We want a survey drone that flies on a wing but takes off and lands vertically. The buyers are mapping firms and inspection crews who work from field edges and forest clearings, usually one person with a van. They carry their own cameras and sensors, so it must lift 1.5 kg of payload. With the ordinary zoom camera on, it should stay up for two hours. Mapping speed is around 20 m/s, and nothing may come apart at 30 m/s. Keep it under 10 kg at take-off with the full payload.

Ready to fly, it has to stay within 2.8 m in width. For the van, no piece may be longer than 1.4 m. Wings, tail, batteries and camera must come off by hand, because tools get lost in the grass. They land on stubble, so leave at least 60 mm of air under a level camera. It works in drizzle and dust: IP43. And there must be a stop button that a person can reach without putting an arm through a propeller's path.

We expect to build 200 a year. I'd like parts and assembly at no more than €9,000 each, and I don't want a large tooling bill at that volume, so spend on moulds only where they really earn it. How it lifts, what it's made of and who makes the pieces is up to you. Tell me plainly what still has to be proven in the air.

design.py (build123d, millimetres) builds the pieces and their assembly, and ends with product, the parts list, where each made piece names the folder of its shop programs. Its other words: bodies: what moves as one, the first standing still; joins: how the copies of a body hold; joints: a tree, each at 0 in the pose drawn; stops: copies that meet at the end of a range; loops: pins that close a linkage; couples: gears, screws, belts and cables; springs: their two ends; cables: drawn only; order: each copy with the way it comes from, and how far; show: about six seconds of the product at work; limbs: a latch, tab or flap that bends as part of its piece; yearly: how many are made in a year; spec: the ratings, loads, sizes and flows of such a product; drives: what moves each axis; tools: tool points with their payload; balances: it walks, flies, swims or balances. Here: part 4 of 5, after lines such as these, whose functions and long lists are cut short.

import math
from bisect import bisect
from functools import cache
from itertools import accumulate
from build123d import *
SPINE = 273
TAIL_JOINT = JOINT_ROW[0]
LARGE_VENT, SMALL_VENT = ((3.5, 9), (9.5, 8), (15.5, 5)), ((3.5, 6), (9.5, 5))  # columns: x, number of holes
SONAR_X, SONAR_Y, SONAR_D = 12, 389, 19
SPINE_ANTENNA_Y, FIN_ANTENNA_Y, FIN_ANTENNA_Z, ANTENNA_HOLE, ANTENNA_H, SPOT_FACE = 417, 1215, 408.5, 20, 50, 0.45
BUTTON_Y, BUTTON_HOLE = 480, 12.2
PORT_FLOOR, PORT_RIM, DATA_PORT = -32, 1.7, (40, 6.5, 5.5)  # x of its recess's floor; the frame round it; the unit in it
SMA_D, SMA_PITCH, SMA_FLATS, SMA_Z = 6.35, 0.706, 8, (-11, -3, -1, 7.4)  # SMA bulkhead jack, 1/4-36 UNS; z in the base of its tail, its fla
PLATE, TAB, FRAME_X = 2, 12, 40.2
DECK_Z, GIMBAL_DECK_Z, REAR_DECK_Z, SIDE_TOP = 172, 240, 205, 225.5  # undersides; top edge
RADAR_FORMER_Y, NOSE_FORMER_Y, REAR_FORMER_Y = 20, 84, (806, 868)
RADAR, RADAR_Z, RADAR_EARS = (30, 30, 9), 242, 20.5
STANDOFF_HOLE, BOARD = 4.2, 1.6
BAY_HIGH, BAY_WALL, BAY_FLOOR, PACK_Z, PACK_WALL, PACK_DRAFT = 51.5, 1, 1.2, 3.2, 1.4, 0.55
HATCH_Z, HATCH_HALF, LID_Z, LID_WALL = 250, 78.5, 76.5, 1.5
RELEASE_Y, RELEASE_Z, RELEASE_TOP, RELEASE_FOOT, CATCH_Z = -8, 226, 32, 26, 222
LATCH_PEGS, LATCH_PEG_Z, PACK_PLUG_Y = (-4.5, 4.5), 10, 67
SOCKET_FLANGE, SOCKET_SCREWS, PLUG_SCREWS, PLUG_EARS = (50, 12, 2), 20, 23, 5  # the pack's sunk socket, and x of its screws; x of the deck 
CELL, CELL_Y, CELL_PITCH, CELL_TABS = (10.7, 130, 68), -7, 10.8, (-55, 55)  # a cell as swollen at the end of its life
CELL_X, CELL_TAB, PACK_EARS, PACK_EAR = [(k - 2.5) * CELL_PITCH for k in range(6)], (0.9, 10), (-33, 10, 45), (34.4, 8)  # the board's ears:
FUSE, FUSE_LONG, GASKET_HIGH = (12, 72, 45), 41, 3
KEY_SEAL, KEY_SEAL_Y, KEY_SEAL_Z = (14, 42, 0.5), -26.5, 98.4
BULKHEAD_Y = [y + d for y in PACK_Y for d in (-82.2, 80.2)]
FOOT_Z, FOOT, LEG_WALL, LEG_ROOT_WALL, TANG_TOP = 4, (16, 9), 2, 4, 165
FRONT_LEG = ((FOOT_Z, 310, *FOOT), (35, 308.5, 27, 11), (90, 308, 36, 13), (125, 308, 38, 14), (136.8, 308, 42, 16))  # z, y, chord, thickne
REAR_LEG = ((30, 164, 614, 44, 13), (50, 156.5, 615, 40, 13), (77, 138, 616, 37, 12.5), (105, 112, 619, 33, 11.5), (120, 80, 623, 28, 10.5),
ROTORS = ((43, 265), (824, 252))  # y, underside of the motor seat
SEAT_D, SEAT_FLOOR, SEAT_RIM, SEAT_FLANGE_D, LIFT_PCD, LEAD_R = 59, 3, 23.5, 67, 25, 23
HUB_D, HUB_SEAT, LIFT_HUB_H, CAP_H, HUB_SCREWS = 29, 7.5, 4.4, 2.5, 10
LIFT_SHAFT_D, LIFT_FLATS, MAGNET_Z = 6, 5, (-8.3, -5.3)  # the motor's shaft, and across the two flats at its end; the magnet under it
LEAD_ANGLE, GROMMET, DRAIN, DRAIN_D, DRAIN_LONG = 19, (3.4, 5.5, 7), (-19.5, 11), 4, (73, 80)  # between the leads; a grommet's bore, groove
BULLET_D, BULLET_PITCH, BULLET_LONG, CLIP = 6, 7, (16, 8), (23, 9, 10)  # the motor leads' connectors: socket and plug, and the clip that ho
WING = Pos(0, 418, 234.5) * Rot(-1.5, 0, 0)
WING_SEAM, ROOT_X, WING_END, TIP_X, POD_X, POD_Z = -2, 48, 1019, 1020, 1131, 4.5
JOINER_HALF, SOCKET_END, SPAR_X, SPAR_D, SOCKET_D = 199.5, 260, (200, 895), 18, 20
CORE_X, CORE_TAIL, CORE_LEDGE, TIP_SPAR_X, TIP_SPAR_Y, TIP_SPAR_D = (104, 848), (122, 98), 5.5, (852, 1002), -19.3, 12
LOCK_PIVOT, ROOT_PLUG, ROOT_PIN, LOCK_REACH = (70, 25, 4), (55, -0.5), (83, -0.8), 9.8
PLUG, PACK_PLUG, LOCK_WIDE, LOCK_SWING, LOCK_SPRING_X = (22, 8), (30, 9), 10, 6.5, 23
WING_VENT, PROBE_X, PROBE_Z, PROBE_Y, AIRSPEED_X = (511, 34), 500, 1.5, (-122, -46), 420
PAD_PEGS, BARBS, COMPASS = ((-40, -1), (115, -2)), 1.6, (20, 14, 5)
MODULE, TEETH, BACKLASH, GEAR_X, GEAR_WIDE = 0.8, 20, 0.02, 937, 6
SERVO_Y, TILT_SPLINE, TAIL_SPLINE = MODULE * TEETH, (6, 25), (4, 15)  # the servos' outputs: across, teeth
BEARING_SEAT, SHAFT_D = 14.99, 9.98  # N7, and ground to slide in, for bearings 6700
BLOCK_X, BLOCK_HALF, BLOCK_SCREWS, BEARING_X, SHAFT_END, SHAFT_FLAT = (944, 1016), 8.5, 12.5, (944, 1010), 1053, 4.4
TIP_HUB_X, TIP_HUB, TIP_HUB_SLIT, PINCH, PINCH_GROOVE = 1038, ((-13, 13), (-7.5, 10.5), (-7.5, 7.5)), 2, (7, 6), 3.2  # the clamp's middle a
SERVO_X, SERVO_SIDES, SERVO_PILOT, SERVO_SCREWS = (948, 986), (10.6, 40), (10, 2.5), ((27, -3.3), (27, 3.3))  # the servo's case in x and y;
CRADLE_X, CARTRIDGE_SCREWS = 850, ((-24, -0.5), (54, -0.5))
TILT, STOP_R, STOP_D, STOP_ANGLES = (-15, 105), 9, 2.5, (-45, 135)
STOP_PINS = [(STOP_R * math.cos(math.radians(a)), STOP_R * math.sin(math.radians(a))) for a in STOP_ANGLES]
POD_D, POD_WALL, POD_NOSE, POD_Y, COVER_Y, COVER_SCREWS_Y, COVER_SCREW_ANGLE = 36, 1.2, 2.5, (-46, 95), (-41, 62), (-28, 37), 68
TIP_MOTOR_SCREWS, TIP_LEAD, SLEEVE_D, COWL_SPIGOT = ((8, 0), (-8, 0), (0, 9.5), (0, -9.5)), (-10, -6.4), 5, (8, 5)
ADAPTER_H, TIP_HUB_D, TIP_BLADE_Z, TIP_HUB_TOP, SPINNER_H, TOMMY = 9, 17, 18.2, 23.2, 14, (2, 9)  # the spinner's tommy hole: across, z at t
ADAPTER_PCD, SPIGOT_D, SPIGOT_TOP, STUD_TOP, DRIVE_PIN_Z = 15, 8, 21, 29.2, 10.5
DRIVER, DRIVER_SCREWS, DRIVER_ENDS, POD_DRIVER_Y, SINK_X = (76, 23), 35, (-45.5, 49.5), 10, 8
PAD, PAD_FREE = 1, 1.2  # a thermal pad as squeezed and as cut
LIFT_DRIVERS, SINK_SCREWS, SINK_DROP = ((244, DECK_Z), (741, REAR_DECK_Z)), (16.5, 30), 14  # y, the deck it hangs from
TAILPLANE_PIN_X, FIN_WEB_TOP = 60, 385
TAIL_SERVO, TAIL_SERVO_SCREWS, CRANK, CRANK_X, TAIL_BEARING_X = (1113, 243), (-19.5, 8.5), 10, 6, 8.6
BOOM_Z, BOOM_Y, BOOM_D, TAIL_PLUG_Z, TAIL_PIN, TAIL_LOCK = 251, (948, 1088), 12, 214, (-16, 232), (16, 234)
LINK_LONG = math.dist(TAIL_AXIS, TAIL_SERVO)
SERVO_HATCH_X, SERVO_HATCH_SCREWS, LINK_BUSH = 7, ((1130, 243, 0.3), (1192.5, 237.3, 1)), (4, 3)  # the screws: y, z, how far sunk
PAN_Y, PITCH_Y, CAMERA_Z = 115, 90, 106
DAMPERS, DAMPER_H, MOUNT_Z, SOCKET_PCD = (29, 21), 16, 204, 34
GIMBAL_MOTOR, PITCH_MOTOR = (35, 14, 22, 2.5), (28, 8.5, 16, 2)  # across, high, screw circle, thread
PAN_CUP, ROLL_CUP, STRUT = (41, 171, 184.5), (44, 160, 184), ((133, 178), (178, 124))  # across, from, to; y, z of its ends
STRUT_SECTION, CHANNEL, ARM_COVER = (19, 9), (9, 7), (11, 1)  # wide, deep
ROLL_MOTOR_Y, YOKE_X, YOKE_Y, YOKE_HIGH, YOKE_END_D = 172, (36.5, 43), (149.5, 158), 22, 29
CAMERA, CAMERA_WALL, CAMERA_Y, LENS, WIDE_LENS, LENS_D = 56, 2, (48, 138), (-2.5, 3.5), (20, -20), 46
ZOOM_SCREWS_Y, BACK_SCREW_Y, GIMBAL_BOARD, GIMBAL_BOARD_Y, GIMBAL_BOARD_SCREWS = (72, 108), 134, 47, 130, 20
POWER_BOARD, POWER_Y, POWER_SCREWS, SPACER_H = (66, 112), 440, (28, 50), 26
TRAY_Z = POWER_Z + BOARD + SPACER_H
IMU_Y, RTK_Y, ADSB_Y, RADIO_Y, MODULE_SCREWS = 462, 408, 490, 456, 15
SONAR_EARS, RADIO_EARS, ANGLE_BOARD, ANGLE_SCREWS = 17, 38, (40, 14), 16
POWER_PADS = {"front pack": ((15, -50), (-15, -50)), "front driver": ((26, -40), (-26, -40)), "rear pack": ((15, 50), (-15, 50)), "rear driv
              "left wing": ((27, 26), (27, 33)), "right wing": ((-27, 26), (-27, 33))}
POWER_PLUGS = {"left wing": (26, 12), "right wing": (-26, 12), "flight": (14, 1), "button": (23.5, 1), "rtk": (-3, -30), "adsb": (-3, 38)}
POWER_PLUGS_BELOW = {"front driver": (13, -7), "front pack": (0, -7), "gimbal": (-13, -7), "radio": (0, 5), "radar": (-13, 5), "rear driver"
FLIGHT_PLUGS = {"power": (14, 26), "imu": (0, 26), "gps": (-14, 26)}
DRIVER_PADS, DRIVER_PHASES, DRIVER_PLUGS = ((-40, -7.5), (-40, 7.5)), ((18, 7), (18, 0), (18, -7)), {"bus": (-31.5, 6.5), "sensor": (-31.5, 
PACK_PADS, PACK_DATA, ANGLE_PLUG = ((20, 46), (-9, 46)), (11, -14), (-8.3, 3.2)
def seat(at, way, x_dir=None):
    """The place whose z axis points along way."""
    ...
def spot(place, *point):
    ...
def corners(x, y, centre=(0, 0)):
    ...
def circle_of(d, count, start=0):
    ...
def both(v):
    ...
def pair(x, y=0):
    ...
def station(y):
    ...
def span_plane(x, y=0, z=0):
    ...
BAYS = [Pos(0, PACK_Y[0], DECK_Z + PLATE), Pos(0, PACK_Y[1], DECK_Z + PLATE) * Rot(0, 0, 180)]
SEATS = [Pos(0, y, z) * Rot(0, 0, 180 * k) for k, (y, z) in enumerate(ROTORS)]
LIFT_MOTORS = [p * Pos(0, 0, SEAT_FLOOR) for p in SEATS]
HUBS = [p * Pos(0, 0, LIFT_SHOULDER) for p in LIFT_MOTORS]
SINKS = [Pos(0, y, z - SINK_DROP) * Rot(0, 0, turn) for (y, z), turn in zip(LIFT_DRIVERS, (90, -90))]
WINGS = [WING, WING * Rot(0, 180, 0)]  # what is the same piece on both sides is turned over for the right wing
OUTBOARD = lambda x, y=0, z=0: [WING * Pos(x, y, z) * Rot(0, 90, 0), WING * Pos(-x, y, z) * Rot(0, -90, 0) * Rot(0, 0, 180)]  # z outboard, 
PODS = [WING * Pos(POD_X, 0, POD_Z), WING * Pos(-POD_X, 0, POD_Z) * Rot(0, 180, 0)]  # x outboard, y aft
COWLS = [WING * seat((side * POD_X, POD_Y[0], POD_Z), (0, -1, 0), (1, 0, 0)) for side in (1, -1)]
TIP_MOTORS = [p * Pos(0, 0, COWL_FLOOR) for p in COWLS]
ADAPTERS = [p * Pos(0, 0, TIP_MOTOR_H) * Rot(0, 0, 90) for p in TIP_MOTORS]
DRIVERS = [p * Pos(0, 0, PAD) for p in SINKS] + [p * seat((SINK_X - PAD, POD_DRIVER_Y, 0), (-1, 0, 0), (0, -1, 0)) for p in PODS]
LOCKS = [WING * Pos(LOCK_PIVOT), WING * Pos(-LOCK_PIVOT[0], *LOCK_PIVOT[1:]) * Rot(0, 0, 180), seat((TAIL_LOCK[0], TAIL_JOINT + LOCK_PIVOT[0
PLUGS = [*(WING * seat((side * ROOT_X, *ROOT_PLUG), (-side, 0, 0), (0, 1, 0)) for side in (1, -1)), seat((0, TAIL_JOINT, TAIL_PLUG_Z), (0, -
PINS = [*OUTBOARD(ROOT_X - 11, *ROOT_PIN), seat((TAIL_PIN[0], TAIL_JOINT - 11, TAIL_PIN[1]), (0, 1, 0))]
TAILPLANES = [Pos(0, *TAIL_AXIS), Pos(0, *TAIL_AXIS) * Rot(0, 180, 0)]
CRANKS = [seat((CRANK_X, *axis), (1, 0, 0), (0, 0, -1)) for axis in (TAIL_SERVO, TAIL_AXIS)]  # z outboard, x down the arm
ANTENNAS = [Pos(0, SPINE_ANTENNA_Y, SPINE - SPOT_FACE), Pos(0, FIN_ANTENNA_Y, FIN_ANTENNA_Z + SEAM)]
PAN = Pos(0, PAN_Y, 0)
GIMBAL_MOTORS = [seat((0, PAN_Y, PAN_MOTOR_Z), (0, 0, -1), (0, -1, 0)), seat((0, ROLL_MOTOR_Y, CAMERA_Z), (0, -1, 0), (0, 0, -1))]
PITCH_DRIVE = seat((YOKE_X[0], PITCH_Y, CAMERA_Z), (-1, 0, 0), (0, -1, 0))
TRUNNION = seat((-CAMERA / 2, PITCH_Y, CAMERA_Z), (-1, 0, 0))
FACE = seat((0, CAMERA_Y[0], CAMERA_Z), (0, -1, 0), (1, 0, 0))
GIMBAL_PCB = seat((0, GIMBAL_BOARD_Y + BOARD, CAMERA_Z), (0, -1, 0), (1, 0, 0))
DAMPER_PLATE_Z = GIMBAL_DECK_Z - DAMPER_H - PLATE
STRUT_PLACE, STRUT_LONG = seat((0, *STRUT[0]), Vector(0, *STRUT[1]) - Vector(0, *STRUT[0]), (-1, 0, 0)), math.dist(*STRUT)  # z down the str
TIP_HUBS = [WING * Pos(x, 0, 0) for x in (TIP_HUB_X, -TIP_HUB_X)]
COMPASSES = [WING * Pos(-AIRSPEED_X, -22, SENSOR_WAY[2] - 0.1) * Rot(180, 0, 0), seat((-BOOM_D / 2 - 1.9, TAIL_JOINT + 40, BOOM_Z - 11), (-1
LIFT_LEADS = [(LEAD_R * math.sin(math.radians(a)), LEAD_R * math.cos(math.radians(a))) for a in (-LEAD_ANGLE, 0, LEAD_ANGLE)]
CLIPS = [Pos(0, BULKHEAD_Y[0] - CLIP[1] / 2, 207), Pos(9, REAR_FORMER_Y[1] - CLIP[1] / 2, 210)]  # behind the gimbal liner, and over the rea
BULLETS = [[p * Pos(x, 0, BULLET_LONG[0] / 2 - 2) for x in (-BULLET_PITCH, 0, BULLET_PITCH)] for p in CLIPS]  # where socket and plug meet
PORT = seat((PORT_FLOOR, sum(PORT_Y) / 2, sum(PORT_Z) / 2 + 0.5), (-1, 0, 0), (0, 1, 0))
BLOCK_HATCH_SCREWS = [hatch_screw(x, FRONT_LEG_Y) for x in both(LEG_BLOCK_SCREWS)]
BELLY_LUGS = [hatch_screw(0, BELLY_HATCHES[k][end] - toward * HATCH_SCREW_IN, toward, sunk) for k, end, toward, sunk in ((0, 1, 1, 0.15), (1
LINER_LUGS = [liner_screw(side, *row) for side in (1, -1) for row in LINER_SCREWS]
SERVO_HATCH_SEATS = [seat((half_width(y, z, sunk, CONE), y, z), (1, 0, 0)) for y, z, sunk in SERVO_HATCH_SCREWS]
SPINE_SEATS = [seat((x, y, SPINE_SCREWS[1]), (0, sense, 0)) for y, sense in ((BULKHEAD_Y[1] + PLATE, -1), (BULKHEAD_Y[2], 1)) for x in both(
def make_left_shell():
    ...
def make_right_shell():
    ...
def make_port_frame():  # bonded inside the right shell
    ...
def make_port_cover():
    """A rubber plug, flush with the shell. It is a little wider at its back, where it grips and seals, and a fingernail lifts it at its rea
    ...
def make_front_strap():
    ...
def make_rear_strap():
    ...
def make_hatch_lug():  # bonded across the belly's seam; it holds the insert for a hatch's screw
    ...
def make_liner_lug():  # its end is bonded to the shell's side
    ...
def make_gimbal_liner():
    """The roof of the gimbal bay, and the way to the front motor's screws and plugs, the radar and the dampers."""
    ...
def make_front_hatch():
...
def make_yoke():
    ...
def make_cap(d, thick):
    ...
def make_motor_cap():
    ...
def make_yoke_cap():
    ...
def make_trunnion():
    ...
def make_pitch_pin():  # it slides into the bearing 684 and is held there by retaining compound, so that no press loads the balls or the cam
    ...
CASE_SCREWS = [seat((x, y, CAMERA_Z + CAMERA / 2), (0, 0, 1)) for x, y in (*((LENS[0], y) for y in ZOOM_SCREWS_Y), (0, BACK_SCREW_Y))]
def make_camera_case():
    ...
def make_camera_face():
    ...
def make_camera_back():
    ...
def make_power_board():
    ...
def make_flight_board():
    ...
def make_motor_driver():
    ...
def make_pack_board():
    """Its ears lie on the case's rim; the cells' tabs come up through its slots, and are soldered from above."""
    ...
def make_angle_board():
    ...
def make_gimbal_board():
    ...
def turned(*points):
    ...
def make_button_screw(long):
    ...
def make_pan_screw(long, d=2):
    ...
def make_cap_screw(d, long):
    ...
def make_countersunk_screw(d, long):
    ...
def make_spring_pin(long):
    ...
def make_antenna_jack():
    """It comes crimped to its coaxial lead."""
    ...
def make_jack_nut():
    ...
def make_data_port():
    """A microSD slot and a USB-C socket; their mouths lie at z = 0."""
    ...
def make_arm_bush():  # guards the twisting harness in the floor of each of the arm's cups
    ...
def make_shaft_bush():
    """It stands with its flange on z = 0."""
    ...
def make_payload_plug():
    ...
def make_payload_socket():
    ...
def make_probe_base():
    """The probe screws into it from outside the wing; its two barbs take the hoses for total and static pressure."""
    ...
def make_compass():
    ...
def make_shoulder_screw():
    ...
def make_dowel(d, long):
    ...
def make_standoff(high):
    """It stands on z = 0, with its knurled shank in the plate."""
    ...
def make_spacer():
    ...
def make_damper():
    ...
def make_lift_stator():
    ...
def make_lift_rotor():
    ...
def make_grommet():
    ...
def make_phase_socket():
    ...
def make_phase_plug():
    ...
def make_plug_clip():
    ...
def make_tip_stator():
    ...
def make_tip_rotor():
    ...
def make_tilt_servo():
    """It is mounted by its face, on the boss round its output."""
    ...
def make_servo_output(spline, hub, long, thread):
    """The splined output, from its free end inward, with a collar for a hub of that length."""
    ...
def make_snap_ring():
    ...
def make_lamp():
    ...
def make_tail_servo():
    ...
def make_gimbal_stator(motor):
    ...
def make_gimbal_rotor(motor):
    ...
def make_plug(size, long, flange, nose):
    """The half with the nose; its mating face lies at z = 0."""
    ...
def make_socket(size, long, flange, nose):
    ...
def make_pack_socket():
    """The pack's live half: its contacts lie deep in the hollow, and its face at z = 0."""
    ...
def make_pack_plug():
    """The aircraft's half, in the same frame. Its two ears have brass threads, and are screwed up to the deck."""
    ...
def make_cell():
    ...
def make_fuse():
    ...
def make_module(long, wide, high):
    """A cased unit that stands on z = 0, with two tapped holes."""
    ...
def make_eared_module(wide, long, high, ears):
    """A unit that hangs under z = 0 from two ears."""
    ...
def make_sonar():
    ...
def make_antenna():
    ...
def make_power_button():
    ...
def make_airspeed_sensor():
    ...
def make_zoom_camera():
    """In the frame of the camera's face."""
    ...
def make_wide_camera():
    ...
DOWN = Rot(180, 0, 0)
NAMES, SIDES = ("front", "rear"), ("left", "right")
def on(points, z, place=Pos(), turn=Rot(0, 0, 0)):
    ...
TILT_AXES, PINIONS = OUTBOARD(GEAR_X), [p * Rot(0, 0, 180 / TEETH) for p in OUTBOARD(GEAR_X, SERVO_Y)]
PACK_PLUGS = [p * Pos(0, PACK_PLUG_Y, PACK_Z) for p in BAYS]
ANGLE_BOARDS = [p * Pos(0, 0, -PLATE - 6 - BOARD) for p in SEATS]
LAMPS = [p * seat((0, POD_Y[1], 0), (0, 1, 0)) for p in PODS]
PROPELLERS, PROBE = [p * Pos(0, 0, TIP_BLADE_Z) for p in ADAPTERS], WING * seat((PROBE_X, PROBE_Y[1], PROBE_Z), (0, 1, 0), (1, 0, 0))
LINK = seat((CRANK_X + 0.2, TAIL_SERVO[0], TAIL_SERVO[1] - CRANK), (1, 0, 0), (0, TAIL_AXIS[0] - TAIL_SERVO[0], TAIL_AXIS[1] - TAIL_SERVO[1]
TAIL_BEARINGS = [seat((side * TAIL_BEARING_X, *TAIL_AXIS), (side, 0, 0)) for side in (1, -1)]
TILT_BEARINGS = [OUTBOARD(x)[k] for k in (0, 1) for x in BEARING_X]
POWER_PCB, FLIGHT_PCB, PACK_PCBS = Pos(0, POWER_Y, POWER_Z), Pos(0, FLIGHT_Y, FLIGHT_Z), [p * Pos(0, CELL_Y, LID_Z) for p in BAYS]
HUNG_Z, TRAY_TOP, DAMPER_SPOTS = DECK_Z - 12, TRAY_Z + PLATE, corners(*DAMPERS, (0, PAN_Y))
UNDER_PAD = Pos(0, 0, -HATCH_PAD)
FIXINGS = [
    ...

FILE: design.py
    ("radar former", "Standoff 4", [seat((x, RADAR_FORMER_Y, RADAR_Z), (0, -1, 0)) for x in both(RADAR_EARS)], "Radar former-1"),
    ("radar", "Screw M3x8", [seat((x, RADAR_FORMER_Y + PLATE + 2, RADAR_Z), (0, 1, 0)) for x in both(RADAR_EARS)], None),
    ("bays", "Screw M3x6", on(BAY_NUTS, DECK_Z + PLATE + BAY_FLOOR), None),
    ("pack plugs", "Screw M3x8", on(PLUG_HOLES, DECK_Z + PLATE + BAY_FLOOR), None),
    ("legs", "Screw M3x14", on(LEG_HOLES, DECK_Z + PLATE + BAY_FLOOR), None),
    *((f"{leg} leg", "Insert M3", on([at], TANG_TOP), f"{leg.title()} leg-1") for leg, at in zip(("front", *SIDES), (LEG_HOLES[0], max(LEG_HOLES), min(LEG_HOLES)))),
    ("gimbal socket", "Screw M3x8", on(circle_of(SOCKET_PCD, 3, 30), DAMPER_PLATE_Z + PLATE, PAN), None),
    ("gimbal deck", "Standoff 4", on(DAMPER_SPOTS, GIMBAL_DECK_Z + PLATE), "Gimbal deck-1"),
    ("dampers", "Screw M3x6", on(DAMPER_SPOTS, DAMPER_PLATE_Z, turn=DOWN), None),
    *(row for k, end in enumerate(NAMES) for row in (
        (f"{end} motor deck", "Standoff 6", on(pair(ANGLE_SCREWS), -PLATE, SEATS[k], DOWN), f"{end.title()} motor deck-1"),
        (f"{end} motor", "Screw M3x10", on(circle_of(LIFT_PCD, 4, 45), -PLATE, SEATS[k], DOWN), None),
        (f"{end} angle board", "Screw M3x6", on(pair(ANGLE_SCREWS), 0, ANGLE_BOARDS[k], DOWN), None),
        (f"{end} sink", "Screw M3x8", on(corners(*SINK_SCREWS[::-1]), -3, SINKS[k], DOWN), None),
        (f"{end} pack inserts", "Insert M2", on(pair(SOCKET_SCREWS), SOCKET_FLANGE[2], PACK_PLUGS[k], DOWN), f"Pack case-{k + 1}"),
        (f"{end} pack socket", "Countersunk screw M2x6", on(pair(SOCKET_SCREWS), 0, PACK_PLUGS[k], DOWN), None),
        (f"{end} hub washer", "Washer M3", on([(0, 0)], HUB_SEAT + 4, HUBS[k]), None),
        (f"{end} hub", "Screw M3x8", on([(0, 0)], HUB_SEAT + 4.5, HUBS[k]), None),
        (f"{end} propeller", "Screw M3x12", on(pair(HUB_SCREWS), HUB_SEAT + LIFT_HUB_H + CAP_H, HUBS[k]), None))),
    *((f"{end} driver spacers", "Board spacer", on(pair(DRIVER_SCREWS), -PAD, place), None) for end, place in zip(NAMES + SIDES, DRIVERS)),
    *((f"{end} driver", "Screw M2x6", on(pair(DRIVER_SCREWS), BOARD, place), None) for end, place in zip(NAMES + SIDES, DRIVERS)),
    *(row for k, side in enumerate(SIDES) for row in (
        (f"{side} servo", "Countersunk screw M2.5x8", [WINGS[k] * seat((BLOCK_X[0], *at), (-1, 0, 0)) for at in SERVO_SCREWS], None),
        (f"{side} pinion washer", "Washer M3", on([(0, 0)], 0, PINIONS[k], DOWN), None),
        (f"{side} pinion", "Screw M3x6", on([(0, 0)], -0.5, PINIONS[k], DOWN), None),
        (f"{side} tip rib", "Countersunk screw M2.5x8", [OUTBOARD(WING_END, y)[k] for y in both(BLOCK_SCREWS)], None),
        (f"{side} stop", "Pin 2.5x6", [OUTBOARD(BLOCK_X[1], *at)[k] for at in STOP_PINS], f"{side.title()} tip rib-1"),
        (f"{side} cradle", "Insert M3", [OUTBOARD(BLOCK_X[1], *at)[k] for at in CARTRIDGE_SCREWS], f"{side.title()} tilt cradle-1"),
        (f"{side} tilt unit", "Countersunk screw M3x8", [OUTBOARD(WING_END, *at)[k] for at in CARTRIDGE_SCREWS], None),
        (f"{side} bushes", "Shaft bush", [TILT_AXES[k] * DOWN, TILT_AXES[k] * Pos(0, 0, SHAFT_LONG)], f"Tilt shaft-{k + 1}"),
        (f"{side} tip", "Screw M3x14", on(pair(*PINCH), TIP_HUB[2][0], TIP_HUBS[k], DOWN), None),
        (f"{side} cover inserts", "Insert M2", [PODS[k] * p * Pos(0, 0, -POD_WALL - 0.1) for p in COVER_SEATS], f"{side.title()} wingtip-1"),
        (f"{side} cover", "Screw M2x4", [PODS[k] * p for p in COVER_SEATS], None),
        (f"{side} sleeves", "Motor sleeve", on(TIP_MOTOR_SCREWS, 0, COWLS[k], DOWN), None),
        (f"{side} motor washers", "Washer M3", on(TIP_MOTOR_SCREWS, -POD_NOSE, COWLS[k], DOWN), None),
        (f"{side} motor", "Screw M3x10", on(TIP_MOTOR_SCREWS, -POD_NOSE - 0.5, COWLS[k], DOWN), None),
        (f"{side} drive pin", "Pin 2x12", [ADAPTERS[k] * seat((6, 0, DRIVE_PIN_Z), (-1, 0, 0))], f"Adapter-{k + 1}"),
        (f"{side} adapter", "Countersunk screw M2x12", on(ADAPTER_SCREWS, ADAPTER_H, ADAPTERS[k]), None))),
    *(("lugs", "Insert M2", [place * UNDER_PAD], f"{lug}-{n}") for lug, places in (("Hatch lug", BELLY_LUGS), ("Liner lug", LINER_LUGS)) for n, place in enumerate(places, 1)),
    ("leg block", "Insert M2", [p * UNDER_PAD for p in BLOCK_HATCH_SCREWS], "Front leg block-1"),
    ("tail frame", "Insert M2", [p * UNDER_PAD for p in SERVO_HATCH_SEATS], "Tail frame-1"),
    ("hatches", "Countersunk screw M2x6", BLOCK_HATCH_SCREWS + BELLY_LUGS, None),
    ("liner", "Countersunk screw M2x6", LINER_LUGS, None),
    ("servo hatch", "Countersunk screw M2x6", SERVO_HATCH_SEATS, None),
    ("spine inserts", "Insert M3", [p * Pos(0, 0, -0.05) for p in SPINE_SEATS], "Spine cover-1"),
    ("spine cover", "Screw M3x6", [p * Pos(0, 0, PLATE) for p in SPINE_SEATS], None),
    ("tail servo", "Tapping screw", [seat((-1.5, TAIL_SERVO[0] + y, TAIL_SERVO[1]), (1, 0, 0)) for y in TAIL_SERVO_SCREWS], None),
    ("horn washer", "Washer M2", [CRANKS[0]], None),
    ("horn", "Screw M2x4", [CRANKS[0] * Pos(0, 0, 0.3)], None),
    ("lever", "Spring pin 2x12", [CRANKS[1] * seat((0, 6, -LEVER_THICK / 2), (0, -1, 0))], "Tail shaft-1"),
    ("link bushes", "Link bush", on([(0, 0), (LINK_LONG, 0)], 0, LINK), "Tail link-1"),
    ("horn pivot", "Shoulder screw", [CRANKS[0] * Pos(CRANK, 0, 0)], None),
    ("lever pivot", "Shoulder screw", [CRANKS[1] * Pos(CRANK, 0, 0)], None),
    ("tailplane pins", "Spring pin 2x10", on(pair(TAILPLANE_PIN_X), -5, TAILPLANES[0])[::-1], "Tail shaft-1"),
    ("clock pin", "Pin 2x10", on([CLOCK_PIN], MOUNT_Z - 2, PAN), "Gimbal head-1"),
    ("pan stator", "Screw M2.5x6", on(motor_screws(GIMBAL_MOTOR), -3, GIMBAL_MOTORS[0], DOWN), None),
    ("pan rotor", "Screw M2.5x6", on(motor_screws(GIMBAL_MOTOR), GIMBAL_MOTOR[1] + 2, GIMBAL_MOTORS[0]), None),
    ("roll stator", "Screw M2.5x6", on(motor_screws(GIMBAL_MOTOR), -2, GIMBAL_MOTORS[1], DOWN), None),
    ("roll rotor", "Screw M2.5x6", on(motor_screws(GIMBAL_MOTOR), GIMBAL_MOTOR[1] + 2, GIMBAL_MOTORS[1]), None),
    ("pitch stator", "Screw M2x5", on(motor_screws(PITCH_MOTOR), -2, PITCH_DRIVE, DOWN), None),
    ("pitch rotor", "Screw M2x5", on(motor_screws(PITCH_MOTOR), PITCH_MOTOR[1] + CAMERA_WALL, PITCH_DRIVE), None),
    ("zoom", "Countersunk screw M2x6", CASE_SCREWS[:2], None),
    ("back insert", "Insert M2", [CASE_SCREWS[2] * Pos(0, 0, -CAMERA_WALL - 0.05)], "Camera back-1"),
    ("gimbal board", "Tapping screw", on(corners(GIMBAL_BOARD_SCREWS, GIMBAL_BOARD_SCREWS), BOARD, GIMBAL_PCB), None),
    ("back", "Countersunk screw M2x6", CASE_SCREWS[2:], None)]


def fitted(piece):
    return [p for _, name, places, _ in FIXINGS if name == piece for p in places]


def fixing_copies():
    """(step, copy, place, host) for each small part, numbered as in the assembly."""
    counts = {}
    for step, name, places, host in FIXINGS:
        for place in places:
            counts[name] = counts.get(name, 0) + 1
            yield step, f"{name}-{counts[name]}", place, host


def fixings(*steps):
    return [copy for step, copy, _, _ in fixing_copies() if step in steps]


def upright(y):
    """For a plate that stands across the fuselage, with its front face at y."""
    return Location(station(y + PLATE))


def lengthwise(x):
    """For a plate that stands along the fuselage with its inner face at x, and its twin."""
    return [Location(span_plane(v)) for v in (x, -x - PLATE)]


def each(piece, places):
    return [place * piece for place in places]


if __name__ == "__main__":
    assembly = Compound(children=[
        Pos() * make_left_shell(),  # Left shell-1
        Pos() * make_right_shell(),  # Right shell-1
        Pos() * make_gimbal_liner(),  # Gimbal liner-1
        Pos() * make_front_hatch(),  # Front hatch-1
        Pos() * make_rear_hatch(),  # Rear hatch-1
        Pos() * make_spine_cover(),  # Spine cover-1
        Pos() * make_front_strap(),  # Front strap-1
        Pos() * make_rear_strap(),  # Rear strap-1
        *each(make_hatch_lug(), BELLY_LUGS),  # Hatch lug
        *each(make_liner_lug(), LINER_LUGS),  # Liner lug
        INTAKE_SCREEN * make_intake_screen(),  # Intake screen-1
        *each(make_wing_screen(), map(wing_screen_place, (1, -1))),  # Wing screen
        *each(make_large_screen(), screen_places(LARGE_VENT)),  # Large screen
        *each(make_small_screen(), screen_places(SMALL_VENT)),  # Small screen
        WING * make_left_root_pad(),  # Left root pad-1
        WING * make_right_root_pad(),  # Right root pad-1
        Pos(0, 0, DECK_Z) * make_deck(),  # Deck-1
        *each(make_side_plate(), lengthwise(FRAME_X)),  # Side plate
        *each(make_bulkhead(), map(upright, BULKHEAD_Y)),  # Bulkhead
        *each(make_spar_hanger(), lengthwise(FRAME_X - PLATE)),  # Spar hanger
        upright(RADAR_FORMER_Y) * make_radar_former(),  # Radar former-1
        upright(NOSE_FORMER_Y) * make_nose_former(),  # Nose former-1
        Pos(0, 0, ROTORS[0][1] - PLATE) * make_front_motor_deck(),  # Front motor deck-1
        Pos(0, 0, GIMBAL_DECK_Z) * make_gimbal_deck(),  # Gimbal deck-1
        Pos(0, 0, REAR_DECK_Z) * make_rear_deck(),  # Rear deck-1
        upright(REAR_FORMER_Y[0]) * make_motor_former_a(),  # Motor former A-1
        upright(REAR_FORMER_Y[1]) * make_motor_former_b(),  # Motor former B-1
        Pos(0, 0, ROTORS[1][1] - PLATE) * make_rear_motor_deck(),  # Rear motor deck-1
        OUTBOARD(0)[0] * tube(SPAR_D - 0.1, 14, -JOINER_HALF, JOINER_HALF, 1),  # Wing joiner-1
        *each(make_socket(PLUG, 24, LOCK_REACH, 7), PLUGS),  # Root socket
        Pos() * make_tail_socket(),  # Tail socket-1
        Pos() * make_front_leg_block(),  # Front leg block-1
        Pos() * make_rear_leg_block(),  # Rear leg block-1
        Pos() * make_front_leg(),  # Front leg-1
        Pos() * make_left_leg(),  # Left leg-1
        Pos() * make_right_leg(),  # Right leg-1
        *each(make_foot(), on([(0, FRONT_LEG[0][1]), *((side * REAR_LEG[-1][0], REAR_LEG[-1][2]) for side in (1, -1))], 0)),  # Foot
        *each(make_bay(), BAYS),  # Bay
        *each(make_pack_plug(), PACK_PLUGS),  # Pack plug
        *each(make_pack_gasket(), [p * Pos(0, PACK_PLUG_Y, BAY_FLOOR) for p in BAYS]),  # Pack gasket
        *each(make_fuse(), [p * Pos(FUSE) for p in BAYS]),  # Pack fuse
        *each(make_pack_case(), BAYS),  # Pack case
        *each(make_pack_lid(), BAYS),  # Pack lid
        *each(make_pack_keypad(), BAYS),  # Pack keypad
        *each(make_key_seal(), [p * Pos(0, KEY_SEAL_Y, KEY_SEAL_Z) for p in BAYS]),  # Key seal
        *each(make_pack_latch(), [p * Pos(0, RELEASE_Y, 0) * Rot(0, 0, a) for p in BAYS for a in (0, 180)]),  # Pack latch
        *each(make_pack_socket(), PACK_PLUGS),  # Pack socket
        *each(make_cell(), [p * Pos(x, CELL_Y, PACK_Z + PACK_WALL) for p in BAYS for x in CELL_X]),  # Cell
        *each(make_pack_board(), PACK_PCBS),  # Pack board
        POWER_PCB * make_power_board(),  # Power board-1
        Pos(0, 0, TRAY_Z) * make_avionics_tray(),  # Avionics tray-1
        FLIGHT_PCB * make_flight_board(),  # Flight board-1
        Pos(0, IMU_Y, TRAY_TOP) * make_module(36, 36, 22),  # IMU-1
        Pos(0, RTK_Y, TRAY_Z) * DOWN * make_module(38, 30, 9),  # RTK receiver-1
        Pos(0, ADSB_Y, TRAY_Z) * DOWN * make_module(38, 30, 9),  # ADS-B receiver-1
        Pos(0, ADSB_Y, TRAY_TOP + SPACER_H) * Rot(0, 0, 90) * DOWN * make_eared_module(26, 22, 8, MODULE_SCREWS),  # GPS module-1
        Pos(0, RADIO_Y, HUNG_Z) * make_eared_module(44, 64, 14, RADIO_EARS),  # Radio-1
        Pos(0, SONAR_Y, HUNG_Z) * make_sonar(),  # Sonar-1
        seat((0, RADAR_FORMER_Y + PLATE + 2, RADAR_Z), (0, 1, 0), (0, 0, 1)) * make_eared_module(*RADAR, RADAR_EARS),  # Radar-1

        Pos(0, BUTTON_Y, SPINE) * make_power_button(),  # Power button-1
        *each(make_antenna_base(), ANTENNAS),  # Antenna base
        *each(make_antenna_jack(), ANTENNAS),  # Antenna jack
        *each(make_jack_nut(), ANTENNAS),  # Jack nut
        *each(make_antenna(), ANTENNAS),  # Antenna
        Pos() * make_port_frame(),  # Port frame-1
        PORT * make_data_port(),  # Data port-1
        Pos() * make_port_cover(),  # Port cover-1
        *each(make_motor_seat(), SEATS),  # Motor seat
        *each(make_grommet(), [p for place in SEATS for p in on(LIFT_LEADS, 0, place)]),  # Lead grommet
        SEATS[0] * Pos(*DRAIN, SEAT_FLOOR) * tube(DRAIN_D, 3, -DRAIN_LONG[0], 0),  # Front drain-1
        SEATS[1] * Pos(*DRAIN, SEAT_FLOOR) * tube(DRAIN_D, 3, -DRAIN_LONG[1], 0),  # Rear drain-1
        *each(make_plug_clip(), CLIPS),  # Plug clip
        *each(make_phase_socket(), BULLETS[0] + BULLETS[1]),  # Phase socket
        *each(make_phase_plug(), BULLETS[0] + BULLETS[1]),  # Phase plug
        *each(make_lift_stator(), LIFT_MOTORS),  # Lift stator
        *each(make_lift_rotor(), LIFT_MOTORS),  # Lift rotor
        *each(turned((0, MAGNET_Z[0]), (3, MAGNET_Z[0]), (3, MAGNET_Z[1]), (0, MAGNET_Z[1])), LIFT_MOTORS),  # Angle magnet
        *each(make_angle_board(), ANGLE_BOARDS),  # Angle board
        *each(make_propeller_hub(), HUBS),  # Propeller hub
        HUBS[0] * Pos(0, 0, HUB_SEAT + LIFT_HUB_H / 2) * make_front_propeller(),  # Front propeller-1
        HUBS[1] * Pos(0, 0, HUB_SEAT + LIFT_HUB_H / 2) * make_rear_propeller(),  # Rear propeller-1
        *each(make_propeller_cap(), [p * Pos(0, 0, HUB_SEAT + LIFT_HUB_H) for p in HUBS]),  # Propeller cap
        *each(make_heat_sink(), SINKS),  # Heat sink
        *each(make_thermal_pad(), DRIVERS),  # Thermal pad
        *each(make_motor_driver(), DRIVERS),  # Motor driver
        WING * make_left_upper_skin(),  # Left upper skin-1
        WING * make_left_lower_skin(),  # Left lower skin-1
        WING * make_right_upper_skin(),  # Right upper skin-1
        WING * make_right_lower_skin(),  # Right lower skin-1
        *each(tube(SOCKET_D, SPAR_D, 0, SOCKET_END - ROOT_X, -0.5), OUTBOARD(ROOT_X)),  # Joiner sleeve
        *each(tube(SPAR_D - 0.1, 16, 0, SPAR_X[1] - SPAR_X[0]), OUTBOARD(SPAR_X[0])),  # Spar
        WING * make_left_root_rib(),  # Left root rib-1
        WING * make_right_root_rib(),  # Right root rib-1
        WING * make_left_nose_core(),  # Left nose core-1
        WING * make_left_rear_core(),  # Left rear core-1
        WING * make_right_nose_core(),  # Right nose core-1
        WING * make_right_rear_core(),  # Right rear core-1
        *each(tube(TIP_SPAR_D, 10, 0, TIP_SPAR_X[1] - TIP_SPAR_X[0], 0.5), OUTBOARD(TIP_SPAR_X[0], TIP_SPAR_Y)),  # Tip spar
        WING * make_left_tilt_cradle(),  # Left tilt cradle-1
        WING * make_right_tilt_cradle(),  # Right tilt cradle-1
        *each(make_plug(PLUG, 12, 3, 7), PLUGS),  # Root plug
        *each(make_dowel(6, 28), PINS),  # Locating pin
        *each(make_lock_lever(), LOCKS),  # Lock lever
        *each(make_dowel(3, 16), [p * seat((0, -8, 0), (0, 1, 0)) for p in LOCKS]),  # Lock pivot
        *each(make_lock_spring(), [p * Pos(LOCK_SPRING_X, 0, -10) for p in LOCKS]),  # Lock spring
        WING * make_probe_holder(),  # Probe holder-1
        PROBE * make_probe_base(),  # Probe base-1
        PROBE * tube(4, 2, PROBE_Y[0] - PROBE_Y[1], 6, 0.4),  # Airspeed probe-1
        *each(make_compass(), COMPASSES),  # Compass
        WING * Pos(AIRSPEED_X, 0, 0) * make_airspeed_sensor(),  # Airspeed sensor-1
        *each(make_tilt_block(), WINGS),  # Tilt block
        *each(tube(15, 13, 0, 4), TILT_BEARINGS),  # Tilt bearing outer
        *each(tube(11.6, 10, 0, 4), TILT_BEARINGS),  # Tilt bearing inner
        *each(make_tilt_shaft(), TILT_AXES),  # Tilt shaft
        *each(make_snap_ring(), TILT_AXES),  # Snap ring
        *each(make_tilt_servo(), WINGS),  # Tilt servo
        *each(make_servo_output(TILT_SPLINE, GEAR_WIDE + 2, SERVO_X[0] + 6 - GEAR_X, 3), PINIONS),  # Tilt servo output
        *each(make_tilt_pinion(), PINIONS),  # Tilt pinion
        WING * make_left_tip_rib(),  # Left tip rib-1
        WING * make_right_tip_rib(),  # Right tip rib-1
        *each(tube(14, SHAFT_D, 0, WING_END - BLOCK_X[1]), OUTBOARD(BLOCK_X[1])),  # Shaft seal
        WING * make_left_wingtip(),  # Left wingtip-1
        WING * make_right_wingtip(),  # Right wingtip-1
        *each(make_tip_hub(), TIP_HUBS),  # Tip hub
        *each(make_pod_cover(), PODS),  # Pod cover
        *each(make_lamp_dome(), LAMPS),  # Lamp dome
        *each(make_lamp(), [p * Pos(0, 0, 3) for p in LAMPS]),  # Position lamp
        *each(make_cowl(), COWLS),  # Cowl
        *each(make_tip_stator(), TIP_MOTORS),  # Tip stator
        *each(make_tip_rotor(), TIP_MOTORS),  # Tip rotor
        *each(make_adapter(), ADAPTERS),  # Adapter
        PROPELLERS[0] * make_left_tip_propeller(),  # Left tip propeller-1
        PROPELLERS[1] * make_right_tip_propeller(),  # Right tip propeller-1
        *each(make_spinner(), [p * Pos(0, 0, TIP_HUB_TOP) for p in ADAPTERS]),  # Spinner
        Pos() * make_left_tail_shell(),  # Left tail shell-1
        Pos() * make_right_tail_shell(),  # Right tail shell-1
        Pos() * make_servo_hatch(),  # Servo hatch-1
        Pos() * make_tail_root(),  # Tail root-1
        seat((0, BOOM_Y[0], BOOM_Z), (0, 1, 0)) * tube(BOOM_D - 0.05, 10, 0, BOOM_Y[1] - BOOM_Y[0], 0.5),  # Tail boom-1
        Pos() * make_tail_frame(),  # Tail frame-1
        Pos(0, *TAIL_SERVO) * make_tail_servo(),  # Tail servo-1
        CRANKS[0] * DOWN * make_servo_output(TAIL_SPLINE, 2.5, 9, 2),  # Tail servo output-1
        CRANKS[0] * Pos(0, 0, -2.5) * make_servo_horn(),  # Servo horn-1
        LINK * make_tail_link(),  # Tail link-1
        CRANKS[1] * Pos(0, 0, -LEVER_THICK) * make_tail_lever(),  # Tail lever-1
        CRANKS[1] * Pos(0, 0, -CRANK_X) * make_tail_shaft(),  # Tail shaft-1
        *each(tube(10, 8.4, 0, 3), TAIL_BEARINGS),  # Tail bearing outer
        *each(tube(7.4, 6, 0, 3), TAIL_BEARINGS),  # Tail bearing inner
        *each(make_tailplane_rib(), TAILPLANES),  # Tailplane rib
        *each(make_tailplane_skin_a(), TAILPLANES),  # Tailplane skin A
        *each(make_tailplane_skin_b(), TAILPLANES),  # Tailplane skin B
        *each(make_damper(), on(DAMPER_SPOTS, DAMPER_PLATE_Z + PLATE)),  # Damper
        PAN * Pos(0, 0, DAMPER_PLATE_Z) * make_damper_plate(),  # Damper plate-1
        PAN * Pos(0, 0, MOUNT_Z) * make_gimbal_socket(),  # Gimbal socket-1
        PAN * Pos(0, 0, MOUNT_Z) * make_payload_socket(),  # Payload socket-1
        PAN * Pos(0, 0, MOUNT_Z) * make_payload_plug(),  # Payload plug-1
        PAN * Pos(0, 0, MOUNT_Z) * make_lock_ring(),  # Lock ring-1
        PAN * Pos(0, 0, MOUNT_Z) * make_gimbal_head(),  # Gimbal head-1
        *each(make_gimbal_stator(GIMBAL_MOTOR), GIMBAL_MOTORS),  # Gimbal stator
        *each(make_gimbal_rotor(GIMBAL_MOTOR), GIMBAL_MOTORS),  # Gimbal rotor
        Pos() * make_pan_arm(),  # Pan arm-1
        STRUT_PLACE * seat((0, STRUT_SECTION[1] / 2 - ARM_COVER[1], STRUT_LONG / 2), (0, 1, 0), (1, 0, 0)) * make_arm_cover(),  # Arm cover-1
        *each(make_motor_cap(), [PAN * Pos(0, 0, PAN_CUP[1] + 1.2) * DOWN, seat((0, ROLL_CUP[2] - 1.2, CAMERA_Z), (0, 1, 0))]),  # Motor cap
        Pos() * make_yoke(),  # Yoke-1
        *each(make_yoke_cap(), [seat((side * (YOKE_X[1] - 1), PITCH_Y, CAMERA_Z), (side, 0, 0)) for side in (1, -1)]),  # Yoke cap
        PITCH_DRIVE * make_gimbal_stator(PITCH_MOTOR),  # Pitch stator-1
        PITCH_DRIVE * make_gimbal_rotor(PITCH_MOTOR),  # Pitch rotor-1
        TRUNNION * Pos(0, 0, YOKE_X[0] - CAMERA / 2) * make_pitch_pin(),  # Pitch pin-1
        TRUNNION * Pos(0, 0, YOKE_X[0] - CAMERA / 2 - 4.4) * tube(5.6, 4, 0, 4),  # Pitch bearing inner-1
        TRUNNION * Pos(0, 0, YOKE_X[0] - CAMERA / 2 - 4.4) * tube(9, 6, 0, 4),  # Pitch bearing outer-1
        TRUNNION * make_trunnion(),  # Trunnion-1
        PITCH_DRIVE * Pos(0, 0, PITCH_MOTOR[1]) * turned((3, 0.1), (4, 0.1), (4, CAMERA_WALL), (5, CAMERA_WALL), (5, CAMERA_WALL + 1), (3, CAMERA_WALL + 1)),  # Cable bush-1
        *each(make_arm_bush(), [GIMBAL_MOTORS[0] * Pos(0, 0, GIMBAL_MOTOR[1] + 2), GIMBAL_MOTORS[1] * Pos(0, 0, -2) * DOWN]),  # Arm bush
        FACE * make_camera_case(),  # Camera case-1
        FACE * make_camera_face(),  # Camera face-1
        FACE * make_camera_back(),  # Camera back-1
        FACE * make_zoom_camera(),  # Zoom camera-1
        FACE * Pos(*WIDE_LENS) * make_wide_camera(),  # Wide camera-1
        FACE * Pos(*LENS, 6) * make_cap(42, 2),  # Lens window-1
        GIMBAL_PCB * make_gimbal_board(),  # Gimbal board-1
        *each(make_standoff(4), fitted("Standoff 4")),  # Standoff 4
        *each(make_standoff(6), fitted("Standoff 6")),  # Standoff 6
        *each(make_standoff(12), fitted("Standoff 12")),  # Standoff 12
        *each(make_standoff(SINK_DROP), fitted("Standoff 14")),  # Standoff 14
        *each(make_spacer(), fitted("Spacer")),  # Spacer
        *each(make_button_screw(6), fitted("Screw M3x6")),  # Screw M3x6
        *each(make_button_screw(8), fitted("Screw M3x8")),  # Screw M3x8
        *each(make_button_screw(10), fitted("Screw M3x10")),  # Screw M3x10
        *each(make_button_screw(12), fitted("Screw M3x12")),  # Screw M3x12
        *each(make_button_screw(14), fitted("Screw M3x14")),  # Screw M3x14
        *each(make_cap_screw(2.5, 6), fitted("Screw M2.5x6")),  # Screw M2.5x6
        *each(make_pan_screw(4), fitted("Screw M2x4")),  # Screw M2x4
        *each(make_pan_screw(5), fitted("Screw M2x5")),  # Screw M2x5
        *each(make_pan_screw(6), fitted("Screw M2x6")),  # Screw M2x6
        *each(make_pan_screw(6.5, 2.2), fitted("Tapping screw")),  # Tapping screw
        *each(make_countersunk_screw(2, 6), fitted("Countersunk screw M2x6")),  # Countersunk screw M2x6
        *each(make_countersunk_screw(2.5, 8), fitted("Countersunk screw M2.5x8")),  # Countersunk screw M2.5x8
        *each(make_countersunk_screw(2, 12), fitted("Countersunk screw M2x12")),  # Countersunk screw M2x12
        *each(make_countersunk_screw(3, 8), fitted("Countersunk screw M3x8")),  # Countersunk screw M3x8
        *each(tube(4, 2.2, 0, PAD), fitted("Board spacer")),  # Board spacer
        *each(tube(SLEEVE_D, 3.2, 0, POD_NOSE), fitted("Motor sleeve")),  # Motor sleeve
        *each(tube(*LINK_BUSH, 0, PLATE), fitted("Link bush")),  # Link bush
        *each(make_spring_pin(10), fitted("Spring pin 2x10")),  # Spring pin 2x10
        *each(make_spring_pin(12), fitted("Spring pin 2x12")),  # Spring pin 2x12
        *each(make_shaft_bush(), fitted("Shaft bush")),  # Shaft bush
        *each(make_shoulder_screw(), fitted("Shoulder screw")),  # Shoulder screw
        *each(tube(7, 3.2, 0, 0.5), fitted("Washer M3")),  # Washer M3
        *each(tube(5, 2.2, 0, 0.3), fitted("Washer M2")),  # Washer M2
        *each(tube(4, 3, -4, 0), fitted("Insert M3")),  # Insert M3
        *each(tube(3, 2, -3, 0), fitted("Insert M2")),  # Insert M2
        *each(make_dowel(2, 10), fitted("Pin 2x10")),  # Pin 2x10
        *each(make_dowel(STOP_D, 6), fitted("Pin 2.5x6")),  # Pin 2.5x6
        *each(make_dowel(2, 12), fitted("Pin 2x12")),  # Pin 2x12
    ])


# ================================================================ The product's words
PX, NX, PY, NY, PZ, NZ = [1, 0, 0], [-1, 0, 0], [0, 1, 0], [0, -1, 0], [0, 0, 1], [0, 0, -1]
WHITE, LIGHT, BLACK, ALLOY = "#f2f2f2 paint", "#d8d9db paint", "black plastic", "aluminium"


def way(place, *v):
    return [round(c, 6) for c in Vector(spot(place, *v)) - place.position]


def c(name, *numbers):
    return [f"{name}-{k}" for k in numbers or (1,)]


def made(material, finish, *names, **more):
    return {name: {"folder": name.lower().replace(" ", "_"), "material": material, "finish": finish, **more} for name in names}


def bought(name, finish, material, grams, *threads, **more):
    return {"bought": name, "finish": finish, "material": material, "grams": grams, **({"threads": [t for group in threads for t in group]} if threads else {}), **more}


def thread(d, points, z0, z1, male=False, place=Pos(), pitch=None):
    pitch = pitch or {2: 0.4, 2.5: 0.45, 3: 0.5, 4: 0.7, 6: 1}[d]
    return [{"male": male, "d": d, "pitch": pitch, "from": spot(place, x, y, z0), "to": spot(place, x, y, z1)} for x, y in points]


def tapped(piece, *threads):
    return {name: {**row, "threads": [t for group in threads for t in group]} for name, row in piece.items()}


def gimbal_motor(name, motor, grams):
    _, h, _, d = motor
    return [bought(name, LIGHT, ALLOY, grams / 2, thread(d, motor_screws(motor), *zs)) for zs in ((0, 1.8 * d), (h, h - 1.8 * d))]


def put(names, direction=None, travel=80, **more):
    return {"put": names if isinstance(names, list) else [names if names[0] == "@" else names + "-1"], **({"from": direction, "travel": travel} if direction else {}), **more}


def drive(step, travel=25, sense=1):
    """The steps that put in a set of small parts, each along its own axis."""
    ways = {}
    for name, copy, place, _ in fixing_copies():
        if name == step:
            ways.setdefault(tuple(way(place, 0, 0, sense)), []).append(copy)
    return [put(copies, list(direction), travel) for direction, copies in ways.items()]


def group(name, first, *steps):
    return {"group": name, "steps": [{"put": first}, *steps]}


def joined(how, first, *others):
    return [[first, other, how] for other in others]


def cable(d, finish, *points, frame=Pos(), body="airframe", cores=None):
    """A run along the corners given, with bends of a little over three diameters. A word among them names the body that holds what follows."""
    rows, cores = [], cores or (4 if finish == GREY else 1)
    for p in points:
        if isinstance(p, str):
            body = p
        else:
            rows.append((body, Vector(spot(frame, *p))))
    ways = [(b[1] - a[1]).normalized() for a, b in zip(rows, rows[1:])]
    through = [(*rows[0], ways[0])]
    for (body, p), u, v in zip(rows[1:], ways, ways[1:]):
        t = max(3.15 * d * math.tan(math.radians(u.get_angle(v)) / 2), 0.5)
        through += [(body, p - u * t, u), (body, p + v * t, v)]
    through.append((*rows[-1], ways[-1]))
    return {"d": d, "finish": finish, "cores": cores, "through": [[body, [round(x, 2) for x in p], [round(x, 4) for x in u]] for body, p, u in through]}


def port(board_place, at, z=BOARD):
    return spot(board_place, *at, z)


def raised(point, z):
    return (*point[:2], z)


RED, DARK, GREY = "red rubber", "black rubber", "grey rubber"
LANE = DECK_Z - 7.6  # the heavy wires' height under the deck
SHAFT_WIRES = ((-0.6, 1.35), (-0.6, -1.35), (1.6, 0))  # y, z of plus, minus and the bus lead in the tilt shaft


def lift_phases(k, to_clip, to_motor):
    """Three 12 AWG wires from a lift driver to the sockets in their clip, and the motor's own from their plugs. Both ways are corners (share of the clip's spread, y, z)."""
    pads, leads = (sorted(points) for points in ([port(DRIVERS[k], at, BOARD + 1.8) for at in DRIVER_PHASES], [spot(LIFT_MOTORS[k], *at, 6) for at in LIFT_LEADS]))
    for pad, place, end in zip(pads, BULLETS[k], leads):
        socket, plug = spot(place, 0, 0, -BULLET_LONG[0]), spot(place, 0, 0, BULLET_LONG[1])
        along = lambda corners: [(pad[0] / 2 + (socket[0] - pad[0] / 2) * share, y or socket[1], z) for share, y, z in corners]
        yield cable(3.4, DARK, pad, *along(to_clip), socket)
        yield cable(3.4, DARK, plug, *along(to_motor), raised(end, to_motor[-1][2]), end)

def fuselage_cables():
    below = {name: port(POWER_PCB, at, 0) for name, at in POWER_PLUGS_BELOW.items()}
    above = {name: port(POWER_PCB, at) for name, at in POWER_PLUGS.items()}
    flight = {name: port(FLIGHT_PCB, at) for name, at in FLIGHT_PLUGS.items()}
    aside = lambda name, x, z=167: (below[name], raised(below[name], z), (x, below[name][1], z))  # down through the deck's window, and over the radio
    for k, (s, colour) in enumerate(((1, RED), (-1, DARK))):
        pad = {name: port(POWER_PCB, at[k], 0) for name, at in POWER_PADS.items()}
        for name, place, sense in zip(("front pack", "rear pack"), PACK_PLUGS, (1, -1)):
            yield cable(3.4, colour, (13 * s, place.position.Y + sense * PACK_PLUG[1] / 2, 166), raised(pad[name], 166), pad[name])
            x, y, z = spot(Pos(0, CELL_Y, LID_Z), *PACK_PADS[k], BOARD + 1.7)
            plug, fuse = (FUSE[0] * s, PACK_PLUG_Y, PACK_Z + 11), [raised(FUSE, FUSE[2] + d) for d in both(FUSE_LONG / 2)]
            end = fuse[1] if colour == RED else plug
            for run in (((x, y, z), (x, y + 10, z + 7), raised(end, z + 7), end), *[(fuse[0], plug)] * (colour == RED)):
                yield cable(3.4, colour, *run, frame=BAYS[sense < 0])
        end = port(DRIVERS[0], DRIVER_PADS[k], BOARD + 1.7)
        yield cable(3.4, colour, pad["front driver"], raised(pad["front driver"], LANE), (26 * s, 345, LANE), (22 * s, 320, LANE), (22 * s, end[1], end[2]), end)
        end = port(DRIVERS[1], DRIVER_PADS[k], BOARD + 1.7)
        yield cable(3.4, colour, pad["rear driver"], raised(pad["rear driver"], LANE), (-26 * s, 545, LANE), (-7.5 * s, 590, LANE), (end[0], 685, LANE), (-22 * s, 685, end[2] + 2), (-22 * s, end[1], end[2]), end)
        for side in SIDES:
            a = port(POWER_PCB, POWER_PADS[side + " wing"][k])
            yield cable(2.6, colour, a, raised(a, 215), (a[0], a[1] + 2, 228.6))
    for name, bay, place, sense in zip(("front pack", "rear pack"), BAYS, PACK_PLUGS, (1, -1)):
        a = spot(Pos(0, CELL_Y, LID_Z), *PACK_DATA, BOARD)
        yield cable(1.6, GREY, a, raised(a, 90), (0, PACK_PLUG_Y, 90), (0, PACK_PLUG_Y, PACK_Z + 11), frame=bay, cores=2)
        yield cable(1.6, GREY, (6, place.position.Y + sense * PACK_PLUG[1] / 2, 166), (6, below[name][1] - 12 * sense, 167), raised(below[name], 167), below[name], cores=2)
    for side, s in zip(SIDES, (1, -1)):
        a = above[side + " wing"]
        yield cable(2, GREY, a, raised(a, 190), (25 * s, 461, 203), (25 * s, 461, 215), (26 * s, 463.5, 228.9), cores=6)
    # what leads to the tray and the spine cover is plugged into the power board while the frame is open, and has slack for its other end to be plugged above the fuselage
    yield cable(2, GREY, above["flight"], raised(above["flight"], 249), (1.5, 433, 249), (1.5, 433, 235), raised(flight["power"], 224), flight["power"], cores=6)
    yield cable(1.6, GREY, above["rtk"], raised(above["rtk"], 195.5), (-3, 468, 195.5), (8, 468, 201), (8, RTK_Y + 15, 203))
    yield cable(1.6, GREY, above["adsb"], raised(above["adsb"], 195.5), (-16, 478, 195.5), (-16, 428, 195.5), (0, 428, 201), (0, ADSB_Y - 15, 203))
    yield cable(1.6, GREY, (0, BUTTON_Y, SPINE - 15), (0, BUTTON_Y, 250.5), (26, BUTTON_Y, 250.5), (26, 390, 250.5), (14, 390, 250.5), raised(above["button"], 247), above["button"], cores=2)
    yield cable(1.6, DARK, (0, RTK_Y - 15, 203), (0, 368.6, 203), (0, 368.6, 253), (-22, 385, 253), (-22, 455, 253), (0, 455, 255), (0, SPINE_ANTENNA_Y, 255), spot(ANTENNAS[0], 0, 0, SMA_Z[0]))
    yield cable(2, GREY, (-5, IMU_Y - 18, 224), raised(flight["imu"], 224), flight["imu"], cores=6)
    yield cable(1.6, GREY, (-8, ADSB_Y - 13, 240), raised(flight["gps"], 240), flight["gps"])
    yield cable(1.6, GREY, below["radio"], raised(below["radio"], 163), (0, 482, 163), (-11, 482, 163), (-11, 462, 166), (-11, 462, HUNG_Z))
    yield cable(1.6, GREY, below["sonar"], raised(below["sonar"], 162), (20, 398, 162), (20, 416, 162), (8, 416, 157), (8, SONAR_Y + 11, 157))
    a = spot(PORT, DATA_PORT[0] / 2 + 2, 0, -4)
    yield cable(2, GREY, a, (a[0], 500, a[2]), (-14, 500, 152), (-14, RADIO_Y + 32, 152), cores=12)  # card and USB
    # to the nose
    bus, sensor = (port(DRIVERS[0], DRIVER_PLUGS[name]) for name in ("bus", "sensor"))
    yield cable(1.6, GREY, *aside("front driver", 30), (30, 410, 160), (30, 295, 160), (30, 267, 169.6), (bus[0], 267, 169.6), raised(bus, 169.6), bus)
    yield from lift_phases(0, ((0, 238, 167.5), (0, None, 167.5), (1, None, 190)), ((1, None, 232), (1, 180, 252)))
    end = port(ANGLE_BOARDS[0], ANGLE_PLUG, BOARD + 1.2)
    yield cable(1.6, GREY, sensor, raised(sensor, 169.6), (13, 196, 169.6), (14, 190, 215), (12.5, 174, 252), (12.5, 78, 252), (12.5, 57, end[2]), (end[0], 57, end[2]), end)
    yield cable(2, GREY, *aside("gimbal", -30), (-30, 410, 161), (-30, 200.5, 161), (-30, 192, 181), (-14, 172, 233), (0, PAN_Y, 233), (0, PAN_Y, DAMPER_PLATE_Z), cores=6)
    yield cable(2, GREY, (-22, RADIO_Y - 22, 157.5), (-32.5, RADIO_Y - 22, 158), (-32.5, 410, 158), (-32.5, 200, 158), (-33, 188, 183), (-20, 170, 230), (-4, PAN_Y, 230), (-4, PAN_Y, DAMPER_PLATE_Z))  # video
    yield cable(1.6, GREY, *aside("radar", -27, 166), (-27, 425, 154.5), (-26, 203, 154.5), (-26, 193, 186), (-20, 172, 252), (-18, 72, 252), (-8, 52, 233), (0, 38, RADAR_Z - 9),
                (0, RADAR_FORMER_Y + PLATE + 2, RADAR_Z - 9))
    # to the rear rotor and the tail
    bus, sensor = (port(DRIVERS[1], DRIVER_PLUGS[name]) for name in ("bus", "sensor"))
    yield cable(1.6, GREY, *aside("rear driver", 30), (30, 480, 157), (29.5, 560, 157), (4, 590, 157), (4, 638, 157), (16, 676, 160), (27, 692, 180), (27, 700, 202.6), (27, 760, 202.6), (bus[0], 760, 202.6), raised(bus, 202.6), bus)
    yield from lift_phases(1, ((0, 747, 200.5), (0, 790, 200.5), (0.4, 803, 189), (1, None, 189)), ((1, None, 235),))  # their lowest point, behind the driver, is a drip loop
    end = port(ANGLE_BOARDS[1], ANGLE_PLUG, BOARD + 1.2)
    yield cable(1.6, GREY, sensor, raised(sensor, 202.6), (-7, 786, 202.6), (-7, 788, 215), (14, 794, 232), (13, 806, 237), (end[0], 814, end[2]), end)
    for dx, dz, colour, start in ((0, 0, GREY, (*aside("tail", -30), (-30, 480, 157))), (3, -2.5, DARK, ((-8, RTK_Y + 15, 203.5), (-8, 468, 203.5), (-21.5, 468, 203.5), (-21.5, COAX_HOLE[1], 203.5), (*COAX_HOLE, 203.5), (*COAX_HOLE, 162), (-33, 505, 158)))):
        lane = [(x + dx, y, z + dz) for x, y, z in ((-29.5, 560, 157), (-4, 590, 157), (-4, 638, 157), (-16, 670, 163), (-28, 720, 180), (-28, 770, 187), (-11, 800, 192), (-10, 869, 198), (-2, 930, 215))]
        yield cable(2, colour, *start, *lane, (dx - 2, TAIL_JOINT - 24, TAIL_PLUG_Z + 1 + dz), cores=6 if colour == GREY else 1)
    y, z, compass = TAIL_JOINT + 12, TAIL_PLUG_Z, spot(COMPASSES[1], 0, COMPASS[1] / 2, COMPASS[2] / 2)
    yield cable(2, GREY, (-3, y, z), (-3, 1020, z), (-2, 1080, 226), (-2, 1093, 226), (0, 1103, 227), (0, 1103, TAIL_SERVO[1] - 5))  # it plugs into the servo on the hatch's side of the frame
    yield cable(1.6, GREY, (-7, y, z), (-7, 1008, z), raised(compass, 220), compass)
    slack = ((0, 1180, 285), (0, 1152, 305), (0, 1182, 322))  # lets the jack come out of the fin's top
    yield cable(1.6, DARK, (2, y, z), (2, 1020, z), (2, 1080, 226), (2, 1100, 223), (0.5, 1150, 232), (0.5, 1150, 272), *slack, (0, FIN_ANTENNA_Y, 372), spot(ANTENNAS[1], 0, 0, SMA_Z[0]))
